Subject: Indoor delivery robot for restaurants and hotels

Hello,

We make service equipment and sell it through dealers. They keep asking for a small delivery robot with a tray in one open bay. It should also lead a guest to a table: the guest holds a handle behind it and reads a touch screen. We expect to sell 600 a year. The build cost should stay under €4,000, with the tools spread over three years.

It carries 10 kg in the bay, including our crate, 200 wide, 220 deep and 180 mm high, plus a 2 kg bag on a hook. It runs at 1.2 m/s for 8 hours on a charge, on 24 V, and recharges by itself within 10 hours overnight.

Dining rooms are tight. Please keep it under 500 mm wide and 1,300 mm high, able to turn on the spot in a 900 mm aisle, and under 45 kg so that two people can lift it. Floors have 5 degree ramps and 10 mm sills, and some sites have open stairs. If power fails it must stop, and stay put on a ramp. Both the guest and a person in its path need an emergency stop within reach. It has to be quiet, and staff will wipe it down daily with a wet cloth.

The display is fixed, because our software is tied to it: 18.5 inch, 256 x 424 x 12 mm, VESA 75 holes. Its angle must change by hand over at least 15 degrees, for seated and standing guests, and hold against a 20 N press anywhere. The handle must take a 100 N push.

Dealers' fitters work on site with hand tools. They must be able to change the battery or a drive wheel without stripping the body.

Regards,
Product manager

The designer's answer:

**What the floor asks of the wheels**

I size the drive at the limits: 45 kg of robot and 12 kg of load, so 57 kg or 559 N. A 5 degree ramp takes 559 × sin 5° = 49 N. Rolling loss at 2 % adds 11 N, and a gentle start at 0.5 m/s² adds 29 N. On two wheels of 82.5 mm radius that is 89 × 0.0825 / 2 = 3.7 N m each.

A 10 mm sill asks more. With some 70 % of the weight on the drive wheels, each carries about 200 N at a lever of √(82.5² − 72.5²) = 39 mm, so 7.8 N m for a moment. The motor must therefore give 4 N m continuously and 10 N m at peak, at 139 rpm for 1.2 m/s.

**Which end drives**

Two driven wheels steer by their difference in speed. With the axle in the middle and castors at both ends, the robot would turn in a smaller circle. But six wheels share the floor badly at the foot of a ramp, and the tyres lose load. I put the drive wheels under the bay and two castors under the nose, which leads. The farthest corner of the bumper is then about 404 mm from the axle's middle, a circle of 0.81 m, and the aisle allows 0.9 m.

The price is stability at the handle. Two 50 mm anti-tip wheels under the bay run 2 mm clear of a level floor, so that they take no load from the tyres.

**Quiet wheels that hold without power**

A geared motor could be smaller, but it brings gear noise and one more thing to service. A direct-drive hub motor of 4 N m rated and 10 N m peak meets the torque without gears. It also turns freely when dead, so each wheel gets a spring-applied 4 N m brake. Together they give 8 / 0.0825 = 97 N, twice what the ramp needs. A hand lever behind each tyre frees a robot with no battery.

The drum is turned aluminium and runs on a 6003 and a 6001 bearing. The leads leave through the hollow 17 mm stainless axle. Two flats, 14 mm apart, take the torque in a milled block with a steel cap.

**Castors that climb**

A rigid castor would lift a drive wheel on uneven floor. Each bought 75 mm castor therefore hangs on a milled aluminium lever that can rise 16 mm at the wheel. The pivot is only 69.5 mm high, so the blow of a sill passes above it and lifts the lever. A spring of 195 N acts 86 mm from the pivot and the wheel runs 140 mm from it, which leaves 120 N at the castor.

**A heavy floor and a light tower**

The floor is 7.94 mm steel and the frame above it is aluminium. The floor weighs an estimated 6.6 kg. In aluminium it would save 4.3 kg but raise the mass centre, estimated at 339 mm, by about 36 mm.

A welded tower would need a fixture, and machining after welding. At 600 a year, sawn 20 x 20 profile and laser-cut sheet need only drilling jigs. The 100 N push acts about 0.7 m above the deck. On bare uprights it would bend each foot joint. A 3 mm sheet bolted to each pair, 170 mm apart, turns it into 50 × 0.7 / 0.17 = 206 N along each upright. Cross bolts through the uprights set the height of the side sheets, the shelf and the top plate.

**The bay, the handle and the screen**

One moulded liner closes the bay against spills, but for the tray's screw holes. The tray's lip stands 16 mm high and its four ribs 6 mm. Between the lip's top and the lowest part of the ceiling 249 mm stay free, and the depth is 260 mm.

A bag hook under that ceiling would leave only 29 mm above the crate. The hook is therefore screwed into the shelf's front flange and reaches out through the front cover, so that the bag hangs outside. At most 20 N × 53 mm bend it, about 100 MPa in the core of its M6 thread and half of what its steel bears. Its round end faces the guest and stays 14 mm short of the handle.

The handle is a moulded channel over a 4.76 mm steel plate. With the slope of 14 degrees, the push bends the plate by 24 N × 161 mm, about 16 MPa at the bolt holes.

The screen turns on two friction inserts of 3 N m each. A 20 N press at the lower edge gives 20 × 0.135 = 2.7 N m. The screen's own weight, an estimated 2.8 kg, adds about 1 N m. Pins end the tilt at 10 and 30 degrees from level.

**Seeing people and stairs**

A lidar in the nose, a camera that looks down and two ultrasonic sensors watch the way ahead. Two cliff sensors, 480 mm high and aimed 42 degrees down, meet the floor about 570 mm ahead of the trailing castors. A brakes-only stop takes 1.2² / (2 × 1.7) = 0.42 m, and a delay of 0.05 s adds 0.06 m.

The foam bumper is 30 mm deep. At 0.3 m/s a stop on the brakes alone takes 26 mm, and the delay adds 15 mm. That is more than the foam gives, and from 1.2 m/s the stop takes 0.48 m. It is a last resort: how early the lidar must slow the robot for people has to be worked out.

**Covers and the tooling bill**

Three years make 1,800 robots. They share the moulds of twelve pieces, most of which need ribs, bosses or screw wells. The two tall sides would need the largest tools of all, so they are vacuum-formed from ABS, routed, and bonded to routed ribs. Formed sheet varies more, so their seams are 1.5 mm, where two mouldings can close to 0.6 mm. Laser-cut sheet and bought castors, motors and brakes also keep tools out of the price.

**Power and cables**

Electronics and held brakes take an estimated 52 W, converters 3 W and driving 20 W. A 24 V, 30 Ah pack gives 0.9 × 720 / 75 = 8.6 h. Power climbs on one side behind the bay, signals and the lidar's supply on the other, through grommets. Either stop button drops the drive and the brake supply without the computer.

**Assembly and service**

Wheels, levers and posts go on the floor plate first. The deck follows with its uprights, then the side sheets, shelf, liner, head and shells. The battery slides out of the nose behind a hatch and a strap. For a wheel, the fitter lowers the motor driver on its own plate, unplugs the leads there and at the brake, takes four clamp screws out from below and draws the wheel out sideways.

**Check against the brief**

- Payload and crate: crate met, with 260 mm of depth and 249 mm of height. A crate pushed right back overhangs the ribs and leans back a few millimetres. Bag together with the crate: met by layout, since the lip keeps the crate within 111 mm of the axle and the bag's strap hangs 115 to 136 mm from it. A thick bag leans against the crate, and must come off before the crate does. Whether it clears the guest's legs is to be tried. 10 kg and 2 kg as loads: to be tested.
- Speed 1.2 m/s: met; at 1 N m per ampere, 139 rpm takes about 15 V of the 24 V. 24 V: met.
- Run time: 8.6 h by estimate with a new pack, to be tested; a tenth of fade leaves 7.8 h, so it needs a larger pack.
- Recharge: 30 Ah at 4 A is 7.5 h plus the final taper with the electronics off; to be tested. On the dock they stay on, and computer and display can draw 1.6 A, which makes 12.5 h: missed until they sleep there. The dock itself is still to be designed.
- Width 440 mm, height 1,157 mm at the steepest screen, turning circle 0.81 m: met.
- Mass: 40 kg by estimate, to be weighed.
- Ramp and power failure: torque, stopping and holding met by calculation. Sills: to be tested.
- Stairs: 0.48 m of stop against 0.57 m of warning on the level, to be tested. Empty, this takes a tyre grip of about 0.5; what a wet floor gives must set the speed near stairs. Down a 5 degree ramp the brakes alone would need about 0.9 m from full speed. The computer must therefore read the slope from its inertial sensor and allow 0.8 m/s there, which takes 0.8² / (2 × 0.85) + 0.8 × 0.05 = 0.42 m. The sensor feels a ramp only once the robot is on it, so the ramps must also be marked on the robot's map, and it slows to 0.8 m/s before them.
- Stops: one on the nose at 965 mm, one less than 300 mm from the grip. Met.
- Noise: to be tested. Wiping: missed with a wet cloth; the covers are not sealed round the display, the screen's posts and cables, the bag hook, the side stop, the lidar, the tray's screws and the holes under the handle, nor at their seams and the vents in the nose, so until they are, the cloth must be wrung out.
- Display: VESA 75 met; size not yet: the back leaves 0.2 mm a side at the display's rear edge and must be widened; tilt 20 degrees, met; 3.7 N m against 6 N m of friction, met.
- Handle: its plate takes 100 N, but the standing robot does not. A push against blocked castors lifts the drive wheels at about 65 N. With the wheels held, a pull lifts the castors at 40 × 9.81 × 0.107 / 0.93 = 45 N, and an estimated 75 N tips it over. A bag on its hook takes 3 N off the first. Missed for the whole robot: the handle guides and is no support. While running, the drive gives way at 35 N.
- Battery service: met by layout. Wheel service: the body stays closed, but the reach through the floor to the brake's plug is to be tested.
- Cost: not costed; parts, labour and the moulds' share must be summed against €4,000. Formed sides, laser-cut sheet and bought wheel parts serve it.

Two more weak spots are mine. The drive wheels have no springs. And at the bay end only two cliff sensors watch for an edge, straight down, so it backs off its dock at 0.3 m/s and no more. No bumper guards that end; how it notices a person there must be settled.

**What comes next**

The model that follows has neither of these changes yet. Both hold up its release.

1. Tipping: the castors and the anti-tip wheels must stand farther apart, each at least 100 × 0.93 / (40 × 9.81) = 0.24 m from the mass centre, plus what the levers' give takes. Whether the 900 mm aisle and the guest's feet leave room for that has to be worked out.
2. Wiping: the covers need rubber seals round the display, the posts, the cables, the bag hook, the side stop, the lidar, the tray's screws and the holes under the handle, and behind their seams. The vents need sloping baffles that let air in and lead water out. Then comes a test with a wet cloth. How the seals follow the cables as the screen tilts, and the screen's back as it grows and shrinks round the display, has to be worked out.

design.py (build123d, millimetres) builds the pieces and their assembly, and ends with product, the parts list, where each made piece names the folder of its shop programs. Part 1 of 4:

FILE: design.py
"""Indoor delivery and guide robot: two braked hub motors, two sprung castors, one open bay, a tilting touch screen.

It drives toward -x, smooth white nose first, and its user follows at the handle. Lidar, lookout camera, sonars, two cliff
sensors and bumper face that way. It backs only off its dock, at 0.3 m/s. The covers are named as the user sees them:
"front" is the bay side, +x, and the rear panel and rear skirt are the nose.
"""

import math
from functools import cache

from build123d import *


# ---------------------------------------------------------------- skin
WALL = 3  # shells and covers
CORNER_R, ROOT_R = WALL / 2, WALL / 4  # inside corners of mouldings; the smaller at bosses, and where another piece lies close
SHUT_OFF = 4  # degrees, where the halves of a mould slide shut on each other
GAP = 0.6  # seam between two covers
SEAM = 1.5  # round the side shells, which are formed and vary more
TOP_Z, TOP_TILT = 991, 14  # the top plane, above the axle
TOP = Pos(0, 0, TOP_Z) * Rot(0, TOP_TILT, 0)  # u runs forward and down, v across, h up
# Plan outlines: z, tilt, rear x, half width, rear half width, shoulder x, bevel x and y, cheek x and y, front x
HULL = [
    (100, 0, -361, 212, 198, 74, 117, 182, 132, 146, 139),
    (170, 0, -350, 211, 196, 74, 117, 182, 132, 146, 139),
    (240, 0, -337, 207, 194, 73, 115, 180, 130, 146, 138),
    (350, 0, -319, 200, 191, 69, 108, 175, 120, 149, 131),
    (480, 0, -306, 194, 188, 64, 98, 171, 105, 155, 121),
    (600, 2, -297, 190, 185, 59, 93, 168, 97, 156, 114),
    (720, 7, -292, 187, 183, 54, 88, 165, 92, 153, 109),
    (820, 12, -287, 185, 181, 48, 82, 162, 86, 150, 103),
    (890, TOP_TILT, -282, 184, 180, 39, 74, 160, 78, 148, 96),
    (926, TOP_TILT, -279, 183, 179, 26, 64, 159, 69, 146, 88),
    (946, TOP_TILT, -274, 180, 176, 12, 55, 157, 61, 143, 80),
    (963, TOP_TILT, -265, 171, 167, -4, 42, 152, 50, 137, 68),
    (980, TOP_TILT, -255, 161, 157, -20, 25, 144, 35, 128, 50),
    (988, TOP_TILT, -249, 155, 151, -31, 12, 138, 23, 122, 37),
    (TOP_Z, TOP_TILT, -244, 150, 146, -38, 4, 133, 15, 117, 28),
]
HULL_LEVELS = [*range(100, 860, 38), 858, 879, 896, 911, 924, 936, 947, 957, 966, 974, 980, 984.5, 987.9, 990, TOP_Z]
WHITE_TOP = [(-400, 1063), (34, 927), (57, 640), (70, 330), (92, 243), (180, 205)]  # side view of the white shell's upper edge
WHITE_TOP_R = [82, 2000, 500, 62]
WHITE_FOOT = [(-400, 112), (-335, 116), (-60, 185), (70, 172), (122, 162), (180, 162)]  # and of its lower edge
WHITE_FOOT_R = [200, 300, 300, 80]
SEAM_Y = 125  # the side shells end here, at the rim and the rear panel
HEAD_SEAM = [(-35, 885), (22, 954), (200, 910)]  # between top cover and front cover
MODULE = [(-40, -212, 212, 512, 1200, 100), (130, -178, 178, 521, 1190, 82)]  # front view of the upper module
WINDOW_Y0, WINDOW_Y1, WINDOW_Z, WINDOW_H, WINDOW_T = -79, 142, 803, 72, 2
REBATE_R = 0.4  # it stays within the seam round the window
POCKET_Y0, POCKET_Y1, POCKET_X = -142, -85, 78  # switch pocket beside the window
BUTTON_X, BUTTON_D, BUTTON_PAD, WINDOW_EYE = 100, 22, 4, 26
SWITCH_AT, SWITCH_D = (-127, 785), 16
PORT_AT, PORT_D = (-101, 790), 12
RELEASE_AT = (-113, 821)  # the brake release lies deep in the pocket, under the handle
CAMERA_AT, CAMERA_X, CAMERA_PITCH = (75, 803), 79.5, 84  # set back, so that the shorter of its two bosses takes the whole screw
CAMERA_VIEW = (34, 24)  # its opening behind the window: half width, height
COVER_BOSSES = [(60, 85, 890), (85, 114, 570)]  # seat x, half spacing, z
BOSS_D, PILOT_D, FLOAT_HOLE = 8.6, 3.3, 5.2  # for 4.2 tapping screws; a cover's screws have play, so that its seams can be set
DECK_H = -26  # floor of the well in the top cover
WELL_U0, WELL_U1, WELL_V = -228, 16, 121
HANDLE_U0, HANDLE_TIP = -85, 174
HANDLE = [(0, 0, 170, 98), (10, 0.6, 165, 95), (20, 2.5, 158, 91), (24.5, 5, 154, 88), (26, 9, 150, 85)]  # height, set-back of the tip, half width, radius
HANDLE_EYE = [(0, 0, 122, 62), (10, 0.6, 122.6, 62.6), (20, 2, 124, 64), (24.5, 4, 126, 66), (26, 7.5, 129, 69)]
HANDLE_BAR = 38
HANDLE_SCREWS = [(u, s * v) for u, v in ((-35, 141), (155, 45), (131, 118), (55, 143)) for s in (-1, 1)]
HANDLE_BOLTS = [(u, s * 134) for u in (-66, -6) for s in (-1, 1)]
HANDLE_SLEEVE, SLEEVE_BOSS = (5.2, 10), (10.4, 15)  # bore and outside; the bolts clamp metal only
LID_BOSSES = [(-205, -45), (-205, 45)]
LEAD_U, LEAD_D = -100, 24  # the screen cables' way through the top passes a video plug
BAY_FLOOR = 232
BAY = [(-150, 136, 500, 38), (-80, 138.5, 503, 40), (-10, 141.5, 506, 43), (20, 149, 507.5, 45), (45, 163, 509, 48), (70, 176, 510.5, 52), (100, 181, 512, 55), (150, 183, 514, 56)]  # x, half width, ceiling, radius
BAY_PULL = 1  # the liner is drawn this far off level, so that its floor needs no draft
TRAY_X0, TRAY_X1, TRAY_Y, TRAY_T = -138, 114, 96, 3
TRAY_RING_X, TRAY_RING_R = 45, 78
TRAY_RIB_H, TRAY_LIP = 6, (88, 16)  # the lip keeps a crate in the bay: width, height
TRAY_SCREWS = [(x, s * y) for x, y in ((-120, 75), (-35, 75), (90, 35)) for s in (-1, 1)]
HOOK_X, HOOK_Z, HOOK_D, HOOK_R, HOOK_TIP, HOOK_L, HOOK_THREAD = 136, 562, 5.9, 12, 2, 65, (6, 20)  # it reaches out through the front cover, so that the bag hangs clear of the crate; thread: M, length
RIM_BOSS = (55, 195)  # half spacing, z
RIB_Z = {"lower": 305, "middle": 625, "upper": 840}
RIB_T, RIB_DEEP, RIB_END, RIB_LAP = 12, 13, 98, 121
RIB_SCREW_X = {"lower": (-213,), "middle": (-158, -52), "upper": (-158, -52)}  # all are reached through the open nose
RIB_PIN_X, RIB_PIN, RIB_PIN_SEAT, RIB_PIN_PLAY = -105, (5, 16), 7, (0.2, 2)  # play along and, but for the middle pin, upright
FOOT_RIB, FOOT_RIB_SCREWS = ((-262, 127), (70, 116), 169, 127), [(-282, 160), (78, 140)]  # inner corners at nose and rim, inner edge, end behind the rim
GLUE_LINE, BOND_LINE, INSERT_HOLE = 0.1, 0.2, 4.9  # for tape; for the acrylic glue under the shells, where the jig presses them on; for M4 heat-set inserts
PANEL_SCREW_Y, PANEL_WELL = 108, (10.5, 10)  # screw wells: diameter, depth to the seat
HATCH_Z, HATCH_SCREW_Z = 224, 190  # the battery hatch ends here, under the rear panel
VENT = (66, 8, 68, (560, 576, 592, 608, 700, 716, 732, 748, 764))  # length, width, y, heights
STOP_Z, CHARGE_Z, SONAR_AT = 965, 400, (60, 350)  # rear panel
SIDE_STOP_AT, SIDE_STOP_EAR, SIDE_STOP_WAY, STOP_CUT = (8, 790), 44, 43, 22.5  # x and z of the stop at the user's right hand, which stands on the frame and looks through the far shell
LOOKOUT_AT, LOOKOUT_DIP, LOOKOUT_POD = (-296, 872), 40, (54, 19)  # x and z; half width and half height
LOOKOUT = Location(Plane((LOOKOUT_AT[0], 0, LOOKOUT_AT[1]), (0, -1, 0), (-1, 0, 0))) * Rot(LOOKOUT_DIP, 0, 0)  # it sees the floor from 0.25 m before the bumper
LENS_D, LENS_X = 11, (-24, 0, 24)
EDGE_AT, EDGE_DIP, EDGE_SPLAY, EDGE_POD = (-316, 92, 480), 42, 12, 17
EDGE_WATCH = [Pos(EDGE_AT[0], s * EDGE_AT[1], EDGE_AT[2]) * Rot(0, 0, -s * EDGE_SPLAY) * Location(Plane((0, 0, 0), (0, -1, 0), (-1, 0, 0))) * Rot(EDGE_DIP, 0, 0) for s in (-1, 1)]

# ---------------------------------------------------------------- frame
PLATE, SHEET = 4.76, 3.04
PLATE_R, SHEET_R = 6, 3.2
FLOOR_Z, BASE_T = 45, 7.94  # a steel floor under an aluminium tower keeps the weight low
BASE_Z = FLOOR_Z - BASE_T
SKIRT_Z = BASE_Z - WALL  # the skirts are screwed on from below, and draw off lengthwise, a little downward
SKIRT_DRAW = {1: 12, -1: 14.5}  # degrees, for the front and the rear half
BASE_X0, BASE_X1, BASE_Y, NOTCH_Y, SWING_R = -322, 109, 184, 172, 71
BASE_R = 54  # the front corners clear the fillet in the skirt by 1
BRAKE_NOTCH, TAIL_NOTCH = (30, 161), (74, 43, 64)  # half length and y; x, half width, and height in the skirt
SKIRT = [
    (SKIRT_Z, 0, -330, 203, 186, 62, 100, 174, 113, 140, 120),
    (80, 0, -346, 206, 191, 67, 108, 177, 122, 143, 129),
    (120, 0, -355, 208, 194, 71, 113, 180, 128, 145, 135),
    (190, 0, -358, 210, 196, 74, 117, 182, 132, 146, 139),
]
SKIRT_LEVELS = [SKIRT_Z, SKIRT_Z + WALL, 44, 54, 66, 80, 97, 116, 138, 163, 190]
ARCH_R, ARCH_FOOT = 87, 100
FRONT_SKIRT_SCREWS = [(99, s * y) for y in (58, 115) for s in (-1, 1)]
REAR_SKIRT_SCREWS = [(x, s * y) for x, y in ((-313, 48), (-205, 177), (-118, 177)) for s in (-1, 1)]
BUMPER_Z, BUMPER_H, BUMPER_DEEP = 104, 16, 30
BUMPER_END = (-340, 170)  # it leads all else by 25, and its ends are mitred at 45 degrees into the corners of the nose
BUMPER_LIP = (-346.5, 115, 20, 6)  # a lip of the battery tray backs the skirt behind the bumper: x of its face, half width, height, radius of the lead's notch
DECK_Z = BAY_FLOOR - WALL
DECK_X0, DECK_FACE_X, DECK_Y, DECK_TAB = -330, 118, 176, (85, 50)
BAR, BAR_SLOT, BAR_LIP, BAR_CORE, BAR_BORE, BAR_THREAD = 20, 6.2, 1.6, 8, 5, 16  # T-slot profile 20 x 20, slot 6
BAR_CAVITY, BAR_WEB = 11, 1.5
POSTS = [(x, s * y) for x, y in ((58, 155), (-168, 158)) for s in (-1, 1)]
POST_L = DECK_Z - PLATE - FLOOR_Z
UPRIGHT_X, UPRIGHT_Y, UPRIGHT_L = (-20, -190), 157, 705
UPRIGHTS = [(x, s * UPRIGHT_Y) for x in UPRIGHT_X for s in (-1, 1)]
INNER_Y, OUTER_Y = UPRIGHT_Y - BAR / 2, UPRIGHT_Y + BAR / 2
STIFFENER_Z, STIFFENER_SCREW_Z = (232, 928), 250
STIFFENER_WINDOWS = [(465, 250), (732, 160)]  # z, height
SHELF_Z, SHELF_BACK_X, SHELF_SCREW_Z, TAB_Y, SHELF_TAB_Y = 535, -235, 558, 105, 126
SHELF_TOP, STANDOFF_HOLE, CLINCH_HOLE = SHELF_Z + SHEET, 4.2, 8.7
ROOF_H, ROOF_U0, ROOF_U1, ROOF_HEM_Z, ROOF_SCREW_Z = -46, -225, 20, 900, 915
BACKING_U, BACKING_V = -267.6, 80  # a tongue of the top plate backs the rear panel above the stop button
HARNESS_D, HARNESS_Z, SPACER_L = 16, 440, 18  # one P-clip a side carries the harness
FRAME_HOLES_Z = (STIFFENER_SCREW_Z, HARNESS_Z, SHELF_SCREW_Z, ROOF_SCREW_Z)  # bolts through the uprights set the height of every plate
P_BAND, P_LINER, P_REACH = (12, 0.8), (14.4, 1.5), 14.5  # width and thickness; from the harness to the screw
P_AXIS = HARNESS_D / 2 + P_LINER[1] + P_BAND[1]
RISERS = [(UPRIGHT_X[1] + P_REACH, s * (INNER_Y - SPACER_L - P_AXIS)) for s in (-1, 1)]  # power climbs on the near side, signals on the far side
GROMMET_D = 30
HUB_WAY, DRIVER_WAY_D = (-176, -20), 12  # the sensor hub's leads pass the deck here; holes in the floor for a screwdriver
THIN_NUT, WASHER_T, LUG_T = 3.2, 1.6, 0.8  # M6
SUNK_D = {3: 6.8, 6: 13.5}  # countersinks for ISO 10642

# ---------------------------------------------------------------- wheels; inside. z runs outward along the axle.
WHEEL_R, WHEEL_W, WHEEL_Y = 82.5, 42, 199
DRUM_D, DRUM_Z0, DRUM_Z1, DRUM_FLOOR, DRUM_BOSS, DRUM_BOSS_Z = 126, -20, 14, -16, 44, -33.5
ROTOR_D, ROTOR_BORE, ROTOR_Z0, ROTOR_L = 110, 98, -13, 22
HUB_FACE, HUB_SPIGOT_Z, HUB_EYE, HUB_PCD, HUB_SCREWS = 19, 12, 24, 118, 6
HUB_POCKET, HUB_DIMPLE = (41, 24, 2), (43, 8, 3)  # radius to the middle, diameter, depth
BEARING_IN, BEARING_OUT, SEAL = (17, 35, 10), (12, 28, 8), (17, 30, 7)  # 6003, 6001, DIN 3760
BEARING_OUT_Z, BEARING_FIT, AXLE_FIT = 8, 0.02, 0.012  # the outer rings turn, so their seats are N7; the inner rings stand, and slide on g6
END_PLAY = 0.2  # the cover cannot pinch the bearings
AXLE_D, AXLE_Z0, AXLE_FLATS, AXLE_FLAT_Z, AXLE_BORE = 17, -77, 14, -37, 9
COLLAR_D, COLLAR_Z, CLIP_Z, LEAD_HOLE = 22, -7, 5, 7
MOTOR_LEAD, SIGNAL_LEAD = (4, -1.6, 1.2), (2.5, 1.5, -2.1)  # diameter, and place in the axle's mouth
KEY = (5, 10, 3)  # width, length, depth in the axle; DIN 6885
BRAKE_D, BRAKE_L, BRAKE_PCD, BRAKE_DISC = 90, 16, 80, (70, -32, 3)  # disc: diameter, z, thickness
BRAKE_RING, BRAKE_LEVER, BRAKE_SOCKET = (80, -25.5, 3), (96, 10), (12, 8, -35, -27)  # the hand release's ring: bore, z, thickness; its lever: reach, width; socket: width, height, z from and to
BRAKE_LEVER_DIP, BRAKE_LEVER_THROW = 32, 20  # the lever looks out under the arch, behind the tyre, and is lifted to release
BOSS_FLATS, BOSS_FLAT_Z = 40, -27  # two flats on the drum turn the brake's disc
BLOCK_X, BLOCK_H, BLOCK_L, CAP_T = 50.8, 44, 36, 9.53
BLOCK_Y = WHEEL_Y + AXLE_FLAT_Z - SHEET - BLOCK_L / 2
DOWEL_D, BLOCK_DOWELS = 6, [(-17, 0), (17, 0)]
DOWEL_DEEP, DOWEL_SLOT = 9, (7, DOWEL_D + 0.04)  # one dowel places the block; the other, in a slot, only sets its direction
CLAMP_HOLES = [(x, y) for x, _ in BLOCK_DOWELS for y in (-11, 11)]  # screws from below, 4 N m; with them out and its leads unplugged, the wheel draws out sideways

# ---------------------------------------------------------------- castors under the nose, anti-tip wheels under the bay
CASTOR_X, CASTOR_Y, CASTOR_D, CASTOR_W, CASTOR_H, CASTOR_TRAIL = -292, 130, 75, 25, 100, 30
CASTOR_HEAD, CASTOR_STEM, CASTOR_HUB, CASTOR_SHEET = (44, 5), (10, 25), 29, 2.5
PIVOT_X, PIVOT_D, LEVER_W, LEVER_H, LEVER_NOSE, LEVER_TAIL, LEVER_R = -122, 8, 28.575, 19.05, 13, 14, 9
BUFFER_X, BUFFER_D, BUFFER_H, BUMP_H = -200, 20, 15, 3
PIVOT_Z = FLOOR_Z + BUFFER_H + LEVER_H / 2  # low, so that the blow of a step lifts the castor
CRANK = (-222, -266, -247, -226)  # x of the castor lever's corners, from its underside round to its top
BUSH = (PIVOT_D, 12, 12, 16, 2)  # bore, outside (sold r6, for an H7 seat), length, flange, flange thickness
FORK_Y, FORK_L, FORK_SCREW = 16.7 + SHEET, 40, 10
SPRING_X, SPRING_D, SPRING_WIRE, SPRING_COILS, SPRING_L, SPRING_FREE = -208, 22, 3, 8, 54, 67  # 195 N, 120 N at the castor
SPRING_POCKET = (23, 3)
SPRING_Z = PIVOT_Z + LEVER_H / 2 - SPRING_POCKET[1]
SEAT_D, SEAT_SPIGOT, SEAT_L = 25.4, (14, 41), DECK_Z - PLATE - SPRING_Z - SPRING_L
PIN_HEAD, PIN_GROOVE, PIN_L = (12, 3), (6, 0.8), 43  # groove for DIN 6799
LEVER_RANGE = (0, 6.4)  # the spring holds the lever on its buffer until a bump lifts the castor, by 16 at most
BUMP_GIVE, CROWN_GAP = 0.6, 1.5  # degrees that the bump stop gives under the laden robot's whole weight; room between castor and skirt there
# The anti-tip wheels run just clear of a level floor, so that the tyres keep their grip, and give way on ramps and sills
TAIL_X, TAIL_D, TAIL_W, TAIL_CLEAR, TAIL_BOSS = 106, 50, 18, 2, 10
TAIL_Z, TAIL_SCREW = TAIL_D / 2 + TAIL_CLEAR, (8, 20, 6, 11)  # ISO 7379: shoulder, its length, thread, its length
TAIL_PIVOT_X, TAIL_BUFFER_X, TAIL_SPRING_X, TAIL_WIRE, TAIL_FREE = -40, 55, 75, 2.5, 66  # 80 N, 63 N at the wheels
TAIL_RANGE = (0, 4.8)
PIVOTS, BUFFERS, SPRINGS = ([(x, -CASTOR_Y), (x, CASTOR_Y), (tail, 0)] for x, tail in ((PIVOT_X, TAIL_PIVOT_X), (BUFFER_X, TAIL_BUFFER_X), (SPRING_X, TAIL_SPRING_X)))

# ---------------------------------------------------------------- screen; z = 0 is the glass
SCREEN_L, SCREEN_W, SCREEN_T, SCREEN_WALL, SCREEN_TILT = 262, 430, 19, 2.5, 20
DISPLAY_T, DISPLAY_SCREWS = 12, [(x, y) for x in (-105, 105) for y in (-185, 185)]
DISPLAY_SLOT, DISPLAY_WELL = 4.6, 9  # the slots point at the middle, so that the back may shrink and grow round the display
SCREEN_CORNER_R = 1  # at the foot of the stand
VESA = 75
SCREEN_DRAFT, EDGE_SCREW_AT = 1.5, (110, -7)  # a bright screw in each side of the screen: x, z
EDGE_SCREWS = [Location(Plane((EDGE_SCREW_AT[0], s * (SCREEN_W / 2 + EDGE_SCREW_AT[1] * math.tan(math.radians(SCREEN_DRAFT))), EDGE_SCREW_AT[1]), (1, 0, 0), Vector(0, s, 0).rotate(Axis.X, -s * SCREEN_DRAFT))) for s in (-1, 1)]
VESA_HOLES = [(x * VESA / 2, y * VESA / 2) for x in (-1, 1) for y in (-1, 1)]  # VESA 75, M4
HINGE_U, HINGE_H, HINGE_X, HINGE_DROP, TILT_RANGE = -156, 6, -4, 68, 10
HUMP_X0, HUMP_X1, HUMP_Y, HUMP_SIDE = -58, 126, 66.5, [(-70, -58), (-4, -90), (140, -50)]
CHEEK_Y = 58
CHEEK_R, BRACKET_L = 11, 94
HINGE_POST_Y, HINGE_POST_T, HINGE_POST_R, HINGE_POST_FOOT, HINGE_POST_PITCH = 68, 19.05, 18, 40, 24
INSERT_D, SHAFT_D, KNURL = 16, 8, 0.05  # friction inserts
STOP_R, STOP_PIN, STOP_SEAT = 13, (5, 30), 15  # a hardened pin in each post ends the tilt
STOP_HOLE = 9.5
SCREEN_LEAD_X, VESA_WAY = 58, 9  # four holes in the stand let a driver reach the display's screws
SCREEN = TOP * Pos(HINGE_U, 0, HINGE_H) * Rot(0, SCREEN_TILT - TOP_TILT, 0) * Pos(-HINGE_X, 0, HINGE_DROP)
STOP_AT = (HINGE_X - STOP_R * math.sin(math.radians(SCREEN_TILT - TOP_TILT)), STOP_R * math.cos(math.radians(SCREEN_TILT - TOP_TILT)) - HINGE_DROP)

# ---------------------------------------------------------------- electrics
BATTERY, BATTERY_SOCKET, BATTERY_LOOP = (126, 190, 90), (62, 45, 8), (60, 8, 50, 62)  # sockets: y, z, length; pull loop: width, depth, z from and to
MOUTH_X, PAD_T, PAD_FREE, PAD, PAD_R = -326, 4, 6, (50, 60), 4  # the pack slides out of its tray through the hatch, over the skirt
BATTERY_X, BATTERY_Z, WALL_Y = MOUTH_X + BATTERY[0] / 2, DECK_Z - PLATE - PAD_T - BATTERY[2], BATTERY[1] / 2 + PAD_T + SHEET
STRIP, STRIP_Y = (90, 15), 55  # foam strips on both walls and under the deck hold the pack across and down
EAR_Y, EAR_L, EAR_Z, STRAP_Z, STRAP_W, PACK_LOOP_X = 114, 19, (140, 204), 150, 24, -95
HANGER_SCREWS = [(x, s * EAR_Y) for x in (-300, -242) for s in (-1, 1)]
DRIVER, DRIVER_X = (97, 150, 31), -130
DRIVER_SCREWS = [(DRIVER_X + x, y) for x in (-35, 35) for y in (-70, 70)]
DRIVER_WELL, DRIVER_PLATE = (112, 166), (140, 196)  # the driver stands on a plate that unscrews from below, and opens the drive bay
DRIVER_PLATE_SCREWS = [(DRIVER_X + x, y) for x in (-45, 45) for y in (-90, 90)]
SENSOR_HUB, SENSOR_HUB_AT = (44, 64, 20), (-222, 60)  # on the deck, behind the rear panel
SENSOR_HUB_PITCH = 80
SENSOR_HUB_SCREWS = [(SENSOR_HUB_AT[0], SENSOR_HUB_AT[1] + s * SENSOR_HUB_PITCH / 2) for s in (-1, 1)]
CLIFFS, CLIFF_D, CLIFF_L = [(72, s * 110) for s in (-1, 1)], 12, 30  # this pair looks straight down, for backing
COMPUTER, COMPUTER_X, COMPUTER_FLANGE = (110, 130, 52), -52, (164, 2.5)  # flange: width, thickness
COMPUTER_SCREWS = [(COMPUTER_X + x, y) for x in (-50, 50) for y in (-76, 76)]
COMPUTER_PORTS = [(x, z) for z in (16, 36) for x in (-39, -13, 13, 39)]  # on both sides
LIDAR_X, LIDAR_D, LIDAR_H = -291, 77, 39  # it stands wholly inside the nose, and sees 140 degrees through a recess
LIDAR_RECESS = (112, DECK_Z + 23, DECK_Z + LIDAR_H + 4)  # half width, floor, ceiling
LIDAR_SCREWS = [(LIDAR_X + x, y) for x in (-20, 20) for y in (-20, 20)]
BOARD, BOARD_R, BOARD_X, BOARD_LIFT = (80, 200, 1.6), 3, -155, 12
BOARD_HOLES = [(x, y) for x in (-35, 35) for y in (-95, 0, 95)]
PLUGS = {
    "battery": (-14, -90), "drive": (14, -90), "dock": (-32, -14), "charger": (-32, 12), "brakes": (-32, 30), "sense": (-32, 48),
    "start": (33, 10), "release": (32, 22), "stop": (33, 33), "switch": (31, 46), "computer": (31, 61), "display": (16, 92), "lidar": (-16, 92),
}
SPEAKER_AT, SPEAKER_W, SPEAKER_CUT, SPEAKER_PITCH = (68, 584), 52, 48, 42
CONTACT, CONTACT_RELIEF = (16, 28, 6, 26), (4.6, 2)  # head, head height, thread, stud length; neck and its length
DOCK_X, DOCK_Y, DOCK_Z, DOCK_BLOCK = -318, 20, 70, (12.7, 68, 38)  # the contacts reach through the skirt from an insulating block
DOCK_SCREWS, DOCK_THREAD = [(DOCK_X + DOCK_BLOCK[0] / 2, s * DOCK_Y) for s in (-1, 1)], (5, 13)

MIN, MAX = (Align.CENTER, Align.CENTER, Align.MIN), (Align.CENTER, Align.CENTER, Align.MAX)
SIDES = {"near": -1, "far": 1}
UP, DOWN, TO_BAY, TO_NOSE = (0, 0, 1), (0, 0, -1), (1, 0, 0), (-1, 0, 0)
TAP_DRILL = {3: 2.5, 4: 3.3, 5: 4.2, 6: 5, 8: 6.8, 10: 8.5}
CLEAR = {3: 3.4, 4: 4.5, 5: 5.5, 6: 6.6}


# ================================================================ shapes that many pieces use
def block(x0, x1, y0, y1, z0, z1):
    return Solid.make_box(x1 - x0, y1 - y0, z1 - z0, Plane((x0, y0, z0)))


def peg(start, way, d, length, draft=0):
    """A round peg that narrows by its draft on the way."""
    plane = Plane(start, z_dir=way)
    if draft:
        return Solid.make_cone(d / 2, d / 2 - length * math.tan(math.radians(draft)), length, plane)
    return Solid.make_cylinder(d / 2, length, plane)


def screw_boss(seat, way, length, d=BOSS_D, pilot=PILOT_D):
    """A cored boss from its seat up to the wall that carries it."""
    return peg(seat, way, d, length, -0.6) - peg(seat, way, pilot, length, 0.5)


def screw_well(floor, way, d, depth, draft):
    """It widens from its floor."""
    return floored(peg(floor, way, d, depth, -draft), Axis(floor, way), ROOT_R)


def turned(*outline):
    """A solid of revolution about z from (diameter, z) points."""
    with BuildPart() as part:
        with BuildSketch(Plane.XZ):
            with BuildLine():
                Polyline(*[(d / 2, z) for d, z in outline], close=True)
            make_face()
        revolve(axis=Axis.Z)
    return part.part


def drilled(start, way, d, depth):
    """A hole that ends in the drill's point."""
    return turned((0, -1), (d, -1), (d, depth), (0, depth + 0.3 * d)).moved(Location(Plane(start, z_dir=way)))


def rounded_loft(rows, plane=Plane.XY):
    """rows: height above the plane, x0, x1, y0, y1, corner radius."""
    with BuildPart() as part:
        for h, x0, x1, y0, y1, r in rows:
            with BuildSketch(plane.offset(h)):
                with Locations(((x0 + x1) / 2, (y0 + y1) / 2)):
                    RectangleRounded(x1 - x0, y1 - y0, r)
        loft()
    return part.part


def side_prism(line, radii, closing, grow=0, half=300):
    """A side-view outline, drawn across the robot."""
    with BuildPart() as part:
        with BuildSketch(Plane.XZ):
            with BuildLine():
                FilletPolyline(*line, radius=radii) if radii else Polyline(*line)
                Polyline(line[-1], *closing, line[0])
            make_face()
            if grow:
                offset(amount=grow, kind=Kind.INTERSECTION)
        extrude(amount=half, both=True)
    return part.part


def row_at(rows, z):
    """The row at height z, on curves that pass through all rows without overshoot."""
    steps = [b[0] - a[0] for a, b in zip(rows, rows[1:])]
    rates = [[(v - u) / h for u, v in zip(a, b)] for a, b, h in zip(rows, rows[1:], steps)]
    slopes = [rates[0], *([2 * p * q / (p + q) if p * q > 0 else 0 for p, q in zip(a, b)] for a, b in zip(rates, rates[1:])), rates[-1]]
    k = max(0, min(sum(r[0] <= z for r in rows) - 1, len(steps) - 1))
    t, h = (z - rows[k][0]) / steps[k], steps[k]
    return [(1 + 2 * t) * (1 - t) ** 2 * a + t * (1 - t) ** 2 * h * p + t * t * (3 - 2 * t) * b + t * t * (t - 1) * h * q for a, b, p, q in zip(rows[k], rows[k + 1], slopes[k], slopes[k + 1])]


def plan(rows, z):
    """The control polygon of the plan outline at z."""
    z, tilt, rear, w, rear_w, shoulder, bevel_x, bevel_y, cheek_x, cheek_y, front = row_at(rows, z)
    half = [(rear, 0.3 * rear_w), (rear, 0.6 * rear_w), (rear + 16, 0.92 * rear_w), (rear + 85, rear_w + 2), (shoulder - 150, w), (shoulder - 35, w), (shoulder, w), (bevel_x, bevel_y), (cheek_x, cheek_y), (front - (front - cheek_x) / 5, 0.52 * cheek_y)]
    ring = [(rear, 0), *((x, -y) for x, y in half), (front, 0), *half[::-1]]
    return [Vector(x, y, z - x * math.tan(math.radians(tilt))) for x, y in ring]


def plan_outline(rows, z, wall):
    """The closed outline at z, one wall inside the skin."""
    ring, above, below = plan(rows, z), plan(rows, z + 0.1), plan(rows, z - 0.1)
    up = (ring[5] - ring[0]).cross(ring[-5] - ring[0]).normalized()
    points = []
    for k, p in enumerate(ring):
        a, b = (up.cross(v).normalized() for v in (p - ring[k - 1], ring[(k + 1) % len(ring)] - p))
        inward, rise = (a + b).normalized(), above[k] - below[k]
        points.append(p + inward * (wall * math.hypot(1, rise.dot(inward) / rise.dot(up)) / inward.dot(a) ** 0.7))
    return Wire([Edge.make_bspline(points[-1:] + points[:-1], range(len(points) + 1), 3, periodic=True)])


@cache
def hull(wall=0):
    """The body from the skirt up; with a wall, the room inside it."""
    return Solid.make_loft([plan_outline(HULL, z, wall) for z in HULL_LEVELS if z <= TOP_Z - wall])


@cache
def skirt_hull(wall=0):
    return Solid.make_loft([plan_outline(SKIRT, z, wall) for z in SKIRT_LEVELS if z >= SKIRT_Z + wall])


@cache
def dark_zone(inset=0):
    """All that lies above and ahead of the white shell."""
    return side_prism(WHITE_TOP, WHITE_TOP_R, [(180, 1200), (-400, 1200)], -inset)


@cache
def skirt_zone(inset=0):
    return side_prism(WHITE_FOOT, WHITE_FOOT_R, [(180, 0), (-400, 0)], -inset)


@cache
def seat_on(body, y, z, way=-1):
    """A place on the rear (or front) of a body, with z along the outward normal."""
    point, normal = max(body().find_intersection_points(Axis((0, y, z), (1, 0, 0))), key=lambda hit: way * hit[0].X)
    return Location(Plane(point, x_dir=Vector(0, 0, 1).cross(normal), z_dir=normal))


def through(seat, d, depth=8):
    return peg((0, 0, 2), (0, 0, -1), d, depth + 2).moved(seat)


def roots(edges):
    """Of the edges that cored bosses leave on a wall, those round their outsides."""
    rims = [wire for wire in Wire.combine(edges) if wire.length > math.pi * PILOT_D]
    return [edge for edge in edges if any(rim.distance_to(edge @ 0.5) < 0.01 for rim in rims)]


def floored(body, axis, r):
    """With the edges of its first face along the axis rounded."""
    return body.fillet(r, body.faces().sort_by(axis)[0].edges())


def moulding(outer, room, keep):
    """A moulded shell: its outside, trimmed at the parting, less the room that the core forms."""
    with BuildPart() as shell:
        add(outer)
        add(keep, mode=Mode.INTERSECT)
        add(room, mode=Mode.SUBTRACT)
    return shell.part


# ================================================================ white shells
def side_shell(side):
    with BuildPart() as shell:
        add(hull())
        add(block(-400, 200, *sorted((side * SEAM_Y, side * 250)), 105, 1100), mode=Mode.INTERSECT)
        add([dark_zone(), skirt_zone(), hull(WALL)], mode=Mode.SUBTRACT)
    return shell.part


@cache
def make_near_shell():
    return side_shell(-1)


def make_far_shell():
    with BuildPart() as shell:
        add(mirror(make_near_shell(), Plane.XZ, mode=Mode.PRIVATE))
        add(peg((SIDE_STOP_AT[0], OUTER_Y, SIDE_STOP_AT[1]), (0, 1, 0), SIDE_STOP_WAY, 30), mode=Mode.SUBTRACT)
    return shell.part


def panel_seats():
    """The rear panel's drilled holes: place and diameter."""
    fittings = [(0, STOP_Z, STOP_CUT), (0, CHARGE_Z, 12.2), *((s * SONAR_AT[0], SONAR_AT[1], 18.5) for s in (-1, 1))]
    lookout = [*((x, LENS_D + 1) for x in LENS_X), *((s * CAMERA_PITCH / 2, CLEAR[3]) for s in (-1, 1))]
    return [*((seat_on(hull, y, z), d) for y, z, d in fittings), *((LOOKOUT * Pos(x, 0, 0), d) for x, d in lookout), *((place, CLIFF_D + 0.5) for place in EDGE_WATCH)]


def rib_seat(z):
    """The x at which a screw well of the rear panel bears on its rib."""
    return round(seat_on(hull, PANEL_SCREW_Y, z).position.X) + PANEL_WELL[1]


def panel_wells():
    return [(rib_seat(z), s * PANEL_SCREW_Y, z) for s in (-1, 1) for z in RIB_Z.values()]


def hatch_wells():
    return [(MOUTH_X, s * EAR_Y, HATCH_SCREW_Z) for s in (-1, 1)]


def nose_bodies(z0, z1, wells):
    """A part of the nose between the side shells, with wells for its screws: its outside, and the room in it."""
    with BuildPart() as outer:
        add(hull() & block(-400, -200, SEAM - SEAM_Y, SEAM_Y - SEAM, z0, z1))
        add([screw_well((x - WALL, y, z), TO_NOSE, PANEL_WELL[0], 30, 1) for x, y, z in wells], mode=Mode.SUBTRACT)
        add([peg(seat, TO_NOSE, FLOAT_HOLE, WALL + 1) for seat in wells], mode=Mode.SUBTRACT)
    with BuildPart() as room:
        add(hull(WALL))
        add([peg(seat, TO_NOSE, PANEL_WELL[0] + 5, 30, -1) for seat in wells], mode=Mode.SUBTRACT)
        fillet(room.edges(Select.NEW), ROOT_R)
    return outer.part, room.part, block(-395, -255, -200, 200, 50, 1100) - [dark_zone(), skirt_zone()]


def lookout_pod(wall=0):
    w, h = (size - wall for size in LOOKOUT_POD)
    return rounded_loft([(z, -w - k, w + k, -h - 12, h + k, 7 - wall + k) for z, k in ((-50, 3), (-wall, 0))], Plane(LOOKOUT))


def edge_pods(wall=0):
    """Seats for the leading cliff sensors. Their sides lean by more than they are splayed, so that they leave the mould."""
    half = EDGE_POD - wall
    return [rounded_loft([(z, -half - lean, half + lean, -half - 12, half + k, 7 - wall + k) for z, k, lean in ((-50, 3, 18), (-wall, 0, 0))], Plane(place)) for place in EDGE_WATCH]


def lidar_recess(wall=0):
    half, floor, ceiling = LIDAR_RECESS
    recess = rounded_loft([(x, -half - k, half + k, floor - k, ceiling + k, 4 + k) for x, k in ((LIDAR_X - 60, wall + 1), (LIDAR_X + wall, wall))], Plane.YZ)
    return floored(recess, -Axis.X, CORNER_R + wall)


def lidar_room():
    """The lidar's way through the floor and the back of its recess. Its top leans, because the mould shuts there."""
    r, floor = LIDAR_D / 2 + 1.5, LIDAR_RECESS[1]
    way = peg((LIDAR_X, 0, floor - 8), UP, 2 * r, 16).split(Plane((LIDAR_X - r, 0, floor), z_dir=Vector(UP).rotate(Axis.Y, -SHUT_OFF)), Keep.BOTTOM)
    return way + block(LIDAR_X - 2, LIDAR_X + 10, -r - 0.5, r + 0.5, floor - 8, DECK_Z + LIDAR_H + 1.5)


def rear_panel_bodies():
    length, width, vent_y, heights = VENT
    skin, room, keep = nose_bodies(HATCH_Z + GAP / 2, 1100, panel_wells())
    with BuildPart() as outer:
        add(skin)
        add([lookout_pod(), *edge_pods()])
        fillet(outer.edges(Select.NEW), CORNER_R)
        add(lidar_recess(), mode=Mode.SUBTRACT)
        with BuildSketch(Plane.YZ.offset(-400)):
            with Locations(*[(s * vent_y, z) for s in (-1, 1) for z in heights]):
                SlotOverall(length, width)
        extrude(amount=150, mode=Mode.SUBTRACT)
    with BuildPart() as hollow:
        add([room, *(floored(pod, -place.z_axis, CORNER_R) for pod, place in zip((lookout_pod(WALL), *edge_pods(WALL)), (LOOKOUT, *EDGE_WATCH)))])
        add(lidar_recess(WALL), mode=Mode.SUBTRACT)
        fillet(hollow.edges(Select.NEW), CORNER_R)
        add(lidar_room())
    return outer.part, hollow.part, keep


def make_rear_panel():
    outer, room, keep = rear_panel_bodies()
    return moulding(outer - [through(seat, d) for seat, d in panel_seats()], room, keep)


def hatch_bodies():
    return nose_bodies(105, HATCH_Z - GAP / 2, hatch_wells())


def make_battery_hatch():
    return moulding(*hatch_bodies())


def inner_plan(z):
    """The room that the shells leave to a rib at height z, laid on z = 0."""
    level = z + RIB_T / 2
    rim = (hull(WALL + BOND_LINE) & Face.make_rect(1000, 1000, Plane.XY.offset(level))).face().outer_wire()
    return Face(Wire([Edge.make_spline([rim @ (k / 240) - Vector(0, 0, level) for k in range(240)], periodic=True)]))


def rib_holes(level):
    """Pilots for the stiffener's screws, and the seats of the pin and of the rear panel's insert: place, way, diameter, depth."""
    pilots = [((x, OUTER_Y + SHEET, 0), (0, 1, 0), PILOT_D, 32) for x in RIB_SCREW_X[level]]
    pin = ((RIB_PIN_X, OUTER_Y + SHEET, 0), (0, 1, 0), RIB_PIN[0] + 0.1, RIB_PIN_SEAT)
    return [*pilots, pin, ((rib_seat(RIB_Z[level]), PANEL_SCREW_Y, 0), TO_BAY, INSERT_HOLE, RIB_DEEP + 3)]


def shell_rib(level):
    """One piece for both sides. It is bonded into the shell in a jig, which holds the shell by its routed edges and the ribs by their pins.
    The pins then place the shell on the stiffener, and it comes off again with its ribs."""
    seat, end = rib_seat(RIB_Z[level]), UPRIGHT_X[0] + BAR
    with BuildPart() as rib:
        with BuildSketch():
            Polygon((seat, RIB_END), (end, RIB_END), (end, 250), (-400, 250), (-400, RIB_LAP), (seat, RIB_LAP), align=None)
            fillet(vertices().filter_by(lambda v: math.dist((v.X, v.Y), (seat, RIB_LAP)) < 0.01), 3.5)
            add(inner_plan(RIB_Z[level]), mode=Mode.INTERSECT)
            with Locations((seat + RIB_DEEP, 0)):
                RectangleRounded(500, 2 * (OUTER_Y + SHEET), 60, align=(Align.MIN, Align.CENTER), mode=Mode.SUBTRACT)
        extrude(amount=RIB_T / 2, both=True)
        for row in rib_holes(level):
            add(drilled(*row), mode=Mode.SUBTRACT)
    return rib.part


def make_lower_rib():
    return shell_rib("lower")


def make_middle_rib():
    return shell_rib("middle")


def make_upper_rib():
    return shell_rib("upper")


def make_foot_rib():
    """Bonded into the shell, and screwed under the deck from below. It carries the shell's foot from the nose to the rim, and backs the seam there."""
    nose, rim, edge, end = FOOT_RIB
    with BuildPart() as rib:
        with BuildSketch():
            Polygon((-400, nose[1]), nose, (nose[0], edge), (rim[0], edge), rim, (end, rim[1]), (end, 250), (-400, 250), align=None)
            fillet(vertices().filter_by(lambda v: abs(v.Y - edge) < 0.01), 4)
            add(inner_plan(DECK_Z - PLATE - RIB_T / 2), mode=Mode.INTERSECT)
            add(holes(FOOT_RIB_SCREWS, FLOAT_HOLE), mode=Mode.SUBTRACT)
        extrude(amount=RIB_T / 2, both=True)
    return rib.part


def rim_bodies():
    with BuildPart() as outer:
        add(hull() & block(100, 200, SEAM - SEAM_Y, SEAM_Y - SEAM, 140, 260))
        add([dark_zone(), skirt_zone()], mode=Mode.SUBTRACT)
    with BuildPart() as room:
        add(hull(WALL) & block(100, 200, -150, 150, 130, 260))
        add([screw_boss((DECK_FACE_X, s * RIM_BOSS[0], RIM_BOSS[1]), (1, 0, 0), 25) for s in (-1, 1)], mode=Mode.SUBTRACT)
    return outer.part, room.part, block(110, 300, -300, 300, 0, 400)


def make_bay_rim():
    return moulding(*rim_bodies())


# ================================================================ dark covers
def head_zone(grow=0):
    """All that lies above the seam between front cover and top cover."""
    return side_prism(HEAD_SEAM, None, [(200, 1150), (-390, 1150), (-390, HEAD_SEAM[0][1])], grow, 290)


def patch(x0, x1, y0, y1, z, height, grow=0):
    """A drafted pocket that opens toward the front."""
    return rounded_loft([(x, y0 - grow - k, y1 + grow + k, z - height / 2 - grow - k, z + height / 2 + grow + k, 7 + grow + k) for x, k in ((x0, -0.4), (x1, 0.6))], Plane.YZ)


def window_patch(grow=0):
    return patch(75, 125, WINDOW_Y0, WINDOW_Y1, WINDOW_Z, WINDOW_H, grow)


def window_bed(depth):
    """The skin, set straight back. The window's two faces are thus parallel, and do not bend the camera's view."""
    return hull().moved(Pos(-depth, 0, 0))


def module(wall=0):
    return rounded_loft([(x, y0 + wall, y1 - wall, z0 + wall, z1, r - wall) for x, y0, y1, z0, z1, r in MODULE], Plane.YZ)


def front_cover_bodies():
    front, cam_y, cam_z = (1, 0, 0), *CAMERA_AT
    with BuildPart() as outer:
        add(hull() & module())
        add(floored(window_patch(0.8) - window_bed(WINDOW_T), Axis.X, REBATE_R), mode=Mode.SUBTRACT)  # rebate for the window
        add(floored(patch(POCKET_X, 125, POCKET_Y0, POCKET_Y1, WINDOW_Z, WINDOW_H), Axis.X, CORNER_R), mode=Mode.SUBTRACT)
        add(peg((BUTTON_X, 0, WINDOW_Z), front, 27, 20, -2), mode=Mode.SUBTRACT)  # flat seat for the start button
        add([peg((POCKET_X - WALL, *at), front, d + 0.3, 5, -1) for at, d in ((SWITCH_AT, SWITCH_D), (RELEASE_AT, SWITCH_D), (PORT_AT, PORT_D))], mode=Mode.SUBTRACT)
        add(patch(85, 125, cam_y - CAMERA_VIEW[0], cam_y + CAMERA_VIEW[0], cam_z, CAMERA_VIEW[1]), mode=Mode.SUBTRACT)  # the camera's view
        add(head_zone(GAP / 2), mode=Mode.SUBTRACT)
    with BuildPart() as room:
        add(hull(WALL))
        add(module(WALL), mode=Mode.INTERSECT)
        fillet(room.edges(Select.NEW).filter_by(lambda edge: edge.center().X > 0), CORNER_R)
        behind_rebate = rounded_loft([(x, POCKET_Y1 - k, WINDOW_Y1 + k, WINDOW_Z - WINDOW_H / 2 - k, WINDOW_Z + WINDOW_H / 2 + k, 7 + k) for x, k in ((70, 2), (125, 4))], Plane.YZ) - window_bed(WINDOW_T + 2.4)
        add(behind_rebate + floored(patch(POCKET_X - WALL, 125, POCKET_Y0, POCKET_Y1, WINDOW_Z, WINDOW_H, 2.6), Axis.X, CORNER_R + 2.6), mode=Mode.SUBTRACT)
        fillet(room.edges(Select.NEW), ROOT_R)
        add(peg((BUTTON_X - BUTTON_PAD, 0, WINDOW_Z), front, 33, 20, -2), mode=Mode.SUBTRACT)
        fillet(room.edges(Select.NEW).sort_by(SortBy.LENGTH)[-1], ROOT_R)
        add([screw_boss((x, s * y, z), front, 40) for x, y, z in COVER_BOSSES for s in (-1, 1)], mode=Mode.SUBTRACT)
        fillet(roots(room.edges(Select.NEW)), ROOT_R)
        add([screw_boss((CAMERA_X, cam_y + s * CAMERA_PITCH / 2, cam_z), front, 25, 6.4, 2.3) for s in (-1, 1)], mode=Mode.SUBTRACT)
        fillet(roots(room.edges(Select.NEW)), ROOT_R)
    return outer.part, room.part, dark_zone(SEAM)


def make_front_cover():
    with BuildPart() as cover:
        add(moulding(*front_cover_bodies()))
        add(peg((BUTTON_X - 6, 0, WINDOW_Z), (1, 0, 0), BUTTON_D + 0.5, 12), mode=Mode.SUBTRACT)  # drilled, through the sprue
        add(peg((HOOK_X - 36, 0, HOOK_Z), TO_BAY, HOOK_D + 2, 25), mode=Mode.SUBTRACT)  # drilled, for the bag hook
    return cover.part


def window_bodies():
    with BuildPart() as outer:
        with BuildSketch(Plane.YZ.offset(75)):
            with Locations(((WINDOW_Y0 + WINDOW_Y1) / 2, WINDOW_Z)):
                RectangleRounded(WINDOW_Y1 - WINDOW_Y0 + GAP, WINDOW_H + GAP, 7 + GAP / 2)
        extrude(amount=50)
        add(hull(), mode=Mode.INTERSECT)
    return outer.part, window_bed(WINDOW_T - GLUE_LINE) & block(60, 130, -110, 170, 740, 870), block(70, 200, -300, 300, 700, 900)


def make_window():
    with BuildPart() as window:
        add(moulding(*window_bodies()))
        add(peg((BUTTON_X - 6, 0, WINDOW_Z), TO_BAY, WINDOW_EYE, 12), mode=Mode.SUBTRACT)  # drilled, through the sprue
    return window.part


def well(grow=0):
    """The top cover's well, which runs out to both sides where the handle lies."""
    lean, h0, h1 = 0.5, DECK_H - grow, 4
    with BuildPart() as hollow:
        add(floored(rounded_loft([(h0, WELL_U0 + 7 - grow, HANDLE_U0 + 70, 6 - WELL_V - grow, WELL_V - 6 + grow, 50 + grow), (h1, WELL_U0 - grow, HANDLE_U0 + 70, -WELL_V - 6 - grow, WELL_V + 6 + grow, 58 + grow)]), Axis.Z, CORNER_R + grow))
        add(floored(rounded_loft([(h0, HANDLE_U0 - grow, WELL_U1 - 8 + grow, -200, 200, 5), (h1, HANDLE_U0 - lean - grow, WELL_U1 + grow, -201, 201, 5)]), Axis.Z, ROOT_R + grow))
        for s in (-1, 1):
            add(floored(rounded_loft([(h, HANDLE_U0 + 20, 120, *sorted((s * (WELL_V - k - grow), s * 210)), 5) for h, k in ((h0, 0), (h1, lean))]), Axis.Z, ROOT_R + grow))
    return hollow.part

def top_cover_bodies():
    """In the frame of the top plane."""
    level, up = TOP.inverse(), (0, 0, 1)
    with BuildPart() as outer:
        add((hull() & block(-400, 200, -250, 250, 870, 1100)).moved(level))
        add(well(), mode=Mode.SUBTRACT)
        for s in (-1, 1):  # ways for the hinge posts
            v0, v1 = sorted((s * (HINGE_POST_Y - 0.6), s * (HINGE_POST_Y + HINGE_POST_T + 0.6)))
            add(rounded_loft([(h, HINGE_U - HINGE_POST_FOOT / 2 - 0.6 - k, HINGE_U + HINGE_POST_FOOT / 2 + 0.6 + k, v0 - k, v1 + k, 1) for h, k in ((DECK_H - WALL, 0), (DECK_H + 1, 0.1))]), mode=Mode.SUBTRACT)
        add([peg((u, v, DECK_H - WALL), up, 10, 4, -1) for u, v in HANDLE_SCREWS[:2]], mode=Mode.SUBTRACT)
        add([peg((u, v, ROOF_H), up, SLEEVE_BOSS[0], 22, -0.5) for u, v in HANDLE_BOLTS], mode=Mode.SUBTRACT)
    with BuildPart() as room:
        add(floored((hull(WALL) & block(-400, 200, -250, 250, 860, 1100)).moved(level), -Axis.Z, CORNER_R))
        add(well(WALL), mode=Mode.SUBTRACT)
        fillet(room.edges(Select.NEW), CORNER_R)
        add([*(screw_boss((u, v, ROOF_H), up, 19) for u, v in LID_BOSSES), *(peg((u, v, ROOF_H), up, SLEEVE_BOSS[1], 19, -0.6) for u, v in HANDLE_BOLTS)], mode=Mode.SUBTRACT)
        fillet(roots(room.edges(Select.NEW)), ROOT_R)
    keep = (dark_zone(SEAM) & head_zone(-GAP / 2)).moved(level) + [peg((u, v, ROOF_H - 2), up, SLEEVE_BOSS[1] + 3, 15) for u, v in LID_BOSSES + HANDLE_BOLTS]
    return outer.part, room.part, keep


def make_top_cover():
    with BuildPart() as cover:
        add(moulding(*top_cover_bodies()))
        add(peg((LEAD_U, 0, DECK_H - 6), (0, 0, 1), LEAD_D, 12), mode=Mode.SUBTRACT)  # drilled, through the sprue
    return cover.part


def handle_loop(wall=0):
    """Stands on z = 0, in the frame of the top plane; with a wall, the channel inside."""
    top, outside, eye = HANDLE[-1][0], [], []
    for share in (math.sin(k * math.pi / 26) / math.sin(11 * math.pi / 26) for k in range(12)):
        h, inset = share * (top - wall), wall * (1 - 0.3 * share)
        (_, back, w, r), (_, eye_back, eye_w, eye_r) = row_at(HANDLE, share * top), row_at(HANDLE_EYE, share * top)
        outside.append((h, -250, HANDLE_TIP - back - inset, inset - w, w - inset, r - inset))
        eye.append((h, -240, HANDLE_TIP - HANDLE_BAR + eye_back + inset, -eye_w - inset, eye_w + inset, eye_r + inset))
    with BuildPart() as loop:
        add(rounded_loft(outside))
        add(rounded_loft(eye), mode=Mode.SUBTRACT)
        add(side_prism([(HANDLE_U0 + GAP + wall, -1), (HANDLE_U0 + GAP + wall + 0.6, 30)], None, [(-300, 30), (-300, -1)]), mode=Mode.SUBTRACT)
    return loop.part


def handle_bodies():
    with BuildPart() as room:
        add(handle_loop(WALL))
        fillet(room.edges().filter_by(lambda edge: edge.center().X < HANDLE_U0 + 2 * WALL and edge.center().Z > 1), CORNER_R)
        add([screw_boss((u, v, PLATE), (0, 0, 1), 20) for u, v in HANDLE_SCREWS], mode=Mode.SUBTRACT)
        fillet(roots(room.edges(Select.NEW)), ROOT_R)
    return handle_loop(), room.part, block(-300, 300, -300, 300, 0, 100)


def make_handle():
    return moulding(*handle_bodies())


@cache
def bay(wall=0):
    """The open bay; with a wall, the outside of its liner."""
    back, rows = BAY[0][0] - wall, []
    for x in (back + (BAY[-1][0] - back) * k / 24 for k in range(25)):
        (_, w, top, r), flare = row_at(BAY, x), row_at(BAY, x + 0.5)[1] - row_at(BAY, x - 0.5)[1]
        w += wall * math.hypot(1, flare)
        rows.append((x, -w, w, BAY_FLOOR - wall, top + wall, r + wall))
    return floored(rounded_loft(rows, Plane.YZ), Axis.X, CORNER_R + wall)


@cache
def liner_flange():
    """The dark edge that closes the gap to the white shell and to the upper module."""
    with BuildPart() as flange:
        add(hull() & block(30, 200, -250, 250, 200, 585))
        add(dark_zone(SEAM), mode=Mode.INTERSECT)
        add(dark_zone(SEAM + WALL), mode=Mode.SUBTRACT)
        _, y0, y1, z0, z1, r = row_at(MODULE, 54)
        add(rounded_loft([(x, y0 - k, y1 + k, z0 - k, z1, r + k) for x, k in ((30, 1.8), (90, -0.6))], Plane.YZ), mode=Mode.SUBTRACT)
    return flange.part


def liner_holes():
    return [((x, y, BAY_FLOOR + 1), (0, 0, -1), 4.5) for x, y in TRAY_SCREWS]


@cache
def liner_outside():
    with BuildPart() as outside:
        add(bay(WALL) - dark_zone(SEAM + WALL / 2))
        add(liner_flange())
        back = dark_zone(SEAM).shell()
        fillet(outside.edges(Select.NEW).filter_by(lambda edge: back.distance_to(edge @ 0.5) < 0.01), CORNER_R)
    return outside.part


def make_bay_liner():
    with BuildPart() as liner:
        add(liner_outside())
        add(bay(), mode=Mode.SUBTRACT)
        add([peg(at, way, d, 8) for at, way, d in liner_holes()], mode=Mode.SUBTRACT)
    return liner.part


def make_tray():
    with BuildPart() as tray:
        with BuildSketch():
            with Locations(((TRAY_X0 + TRAY_X1) / 2, 0)):
                plate = Rectangle(TRAY_X1 - TRAY_X0, 2 * TRAY_Y, mode=Mode.PRIVATE)
            add(plate)
            fillet(vertices().group_by(Axis.X)[-1], 55)
            fillet(vertices().group_by(Axis.X)[0], 15)
            with Locations(*TRAY_SCREWS):
                Circle(4.5 / 2, mode=Mode.SUBTRACT)
        extrude(amount=TRAY_T)
        for middle in (-125, -55, 55, 125):  # ribs that centre a pot or a canister
            rib = turned((2 * TRAY_RING_R - 2.2, TRAY_T), (2 * TRAY_RING_R + 2.2, TRAY_T), (2 * TRAY_RING_R + 1.4, TRAY_T + TRAY_RIB_H), (2 * TRAY_RING_R - 1.4, TRAY_T + TRAY_RIB_H))
            span = rounded_loft([(TRAY_T - 1, 60, 100, -26, 26, 1), (TRAY_T + TRAY_RIB_H + 1, 60, 100, -19, 19, 1)])
            add((rib & span).moved(Pos(TRAY_RING_X, 0, 0) * Rot(0, 0, middle)))
        add(rounded_loft([(z, TRAY_X1 - 3.4 + k, TRAY_X1 - 0.4 - k, cut - TRAY_LIP[0] / 2, TRAY_LIP[0] / 2 - cut, 0.9) for z, k, cut in ((TRAY_T, 0, 0), (TRAY_T + TRAY_LIP[1], 0.3, 6))]))
    return tray.part


def castor_room():
    """What a castor's wheel sweeps as it swivels and rises."""
    with BuildPart() as room:
        add(peg((0, 0, SKIRT_Z - 1), UP, 2 * SWING_R - 0.5, CASTOR_H - SKIRT_Z - 3, 4))
        fillet(room.edges().group_by(Axis.Z)[-1], CASTOR_D / 2)
    return room.part


def castor_crown():
    """The top of that sweep leans with the lever, and stands highest when the bump stop is squeezed."""
    r = CASTOR_D / 2
    with BuildPart() as crown:
        add(peg((CASTOR_X, 0, r), UP, 2 * (CASTOR_TRAIL + r + CROWN_GAP), r + CROWN_GAP))
        fillet(crown.edges().group_by(Axis.Z)[-1], r)
    return crown.part.rotate(Axis((PIVOT_X, 0, PIVOT_Z), (0, 1, 0)), LEVER_RANGE[1] + BUMP_GIVE)


def arches():
    with BuildPart() as both:
        with BuildSketch(Plane.XZ.offset(165), Plane.XZ.offset(-250)):
            with Locations((0, 30)):
                add(eye_tab(2 * ARCH_FOOT + 4, WHEEL_R - 30, ARCH_R))
        extrude(amount=85)
    return both.part


def skirt_bodies(end):
    """end: 1 the front half, -1 the rear half. They meet above the wheels."""
    with BuildPart() as outer:
        add(skirt_hull())
        add(arches(), mode=Mode.SUBTRACT)
        if end < 0:  # the castors swing out under the corners of the nose
            corners = side_prism([(-225, 21), (-318, 92), (-400, 100)], 60, [(-400, 0)])
            add(corners - rounded_loft([(-1, -450, -200, -60, 60, 2), (120, -450, -200, -76, 76, 2)]), mode=Mode.SUBTRACT)
            add([castor_room().moved(Pos(CASTOR_X, s * CASTOR_Y)) for s in (-1, 1)], mode=Mode.SUBTRACT)
            add([castor_crown().moved(Pos(0, s * CASTOR_Y)) for s in (-1, 1)], mode=Mode.SUBTRACT)
        else:  # room for the anti-tip wheels
            x, w, top = TAIL_NOTCH
            add(rounded_loft([(z, x - k, x + 80, -w - k, w + k, 6) for z, k in ((SKIRT_Z - 1, 1), (top, 0))]), mode=Mode.SUBTRACT)
    with BuildPart() as room:
        add(floored(skirt_hull(WALL), Axis.Z, CORNER_R))
        lean = (WALL + 4) * math.tan(math.radians(SHUT_OFF))
        for x0, x1, w, r in ((-304, 88, 170, 22), (DOCK_X - 2, 0, DOCK_BLOCK[1] / 2 + 3, 3)):  # inside the flange, where the mould shuts
            add(rounded_loft([(SKIRT_Z - 3, x0, x1, -w, w, r), (SKIRT_Z + WALL + 1, x0 - lean, x1 + lean, -w - lean, w + lean, r + lean)]))
    crown, high, gap = WHEEL_R + ARCH_R - 0.5, 17, GAP / 3  # the seam leans, because the mould shuts along it
    half = side_prism([(end * gap, crown), (end * (gap + high * math.tan(math.radians(SHUT_OFF))), crown + high)], None, [(end * 420, crown + high), (end * 420, 10), (-end * 60, 10)], half=290)
    return outer.part, room.part, skirt_zone(SEAM) & half


def skirt_holes(end):
    """Drilled after moulding: place, way, diameter, depth. The nose has holes for the bumper's lead and the dock contacts"""
    screws = [((x, y, SKIRT_Z + WALL + 1), DOWN, CLEAR[4], 7) for x, y in (FRONT_SKIRT_SCREWS if end > 0 else REAR_SKIRT_SCREWS)]
    nose = [((-356, 0, BUMPER_Z), TO_BAY, 5, 11), *(((-350, s * DOCK_Y, DOCK_Z), TO_BAY, CONTACT[0] + 4, 20) for s in (-1, 1))]
    return screws + nose * (end < 0)


def skirt(end):
    with BuildPart() as half:
        add(moulding(*skirt_bodies(end)))
        add([peg(*row) for row in skirt_holes(end)], mode=Mode.SUBTRACT)
    return half.part


def make_front_skirt():
    return skirt(1)


def make_rear_skirt():
    return skirt(-1)


def hump(wall=0):
    """The stand's housing on the back of the screen."""
    with BuildPart() as part:
        with BuildSketch(Plane.XY.offset(SCREEN_WALL + 1 - SCREEN_T)):
            with Locations(((HUMP_X0 + HUMP_X1) / 2, 0)):
                RectangleRounded(HUMP_X1 - HUMP_X0 - 2 * wall, 2 * (HUMP_Y - wall), 18 - wall)
        extrude(amount=-80, taper=1.5)
        add(side_prism(HUMP_SIDE, 70, [(HUMP_SIDE[-1][0], 10), (HUMP_SIDE[0][0], 10)], -wall), mode=Mode.INTERSECT)
        belly = part.faces().filter_by(lambda f: f.normal_at().Z < -0.5)
        fillet([e for e in belly.edges() if sum(e in f.edges() for f in belly) == 1], 7 - wall)
    return part.part


def screen_back_bodies():
    def tub(wall):
        with BuildPart() as part:
            with BuildSketch():
                RectangleRounded(SCREEN_L - 2 * wall, SCREEN_W - 2 * wall, 6 - wall)
            extrude(amount=wall - SCREEN_T, taper=SCREEN_DRAFT)
            fillet(part.edges().group_by(Axis.Z)[0], 3.5 - wall)
            add(hump(wall))
            fillet(part.edges(Select.NEW), SCREEN_CORNER_R + wall)
        return part.part

    with BuildPart() as outer:
        add(tub(0))
        add([screw_well((x, y, -DISPLAY_T - SCREEN_WALL), DOWN, DISPLAY_WELL, 6, 2) for x, y in DISPLAY_SCREWS], mode=Mode.SUBTRACT)
        with BuildSketch(Plane.XY.offset(-DISPLAY_T)):
            for x, y in DISPLAY_SCREWS:
                with Locations((x, y)):
                    SlotOverall(DISPLAY_SLOT, CLEAR[3], rotation=math.degrees(math.atan2(y, x)))
        extrude(amount=-4, mode=Mode.SUBTRACT)
    with BuildPart() as room:
        add(tub(SCREEN_WALL))
        add([peg((x, y, -DISPLAY_T), DOWN, DISPLAY_WELL + 4.5, 6, -2) for x, y in DISPLAY_SCREWS], mode=Mode.SUBTRACT)
        fillet(room.edges(Select.NEW), ROOT_R)
    return outer.part, room.part, block(-300, 300, -300, 300, -200, 0)
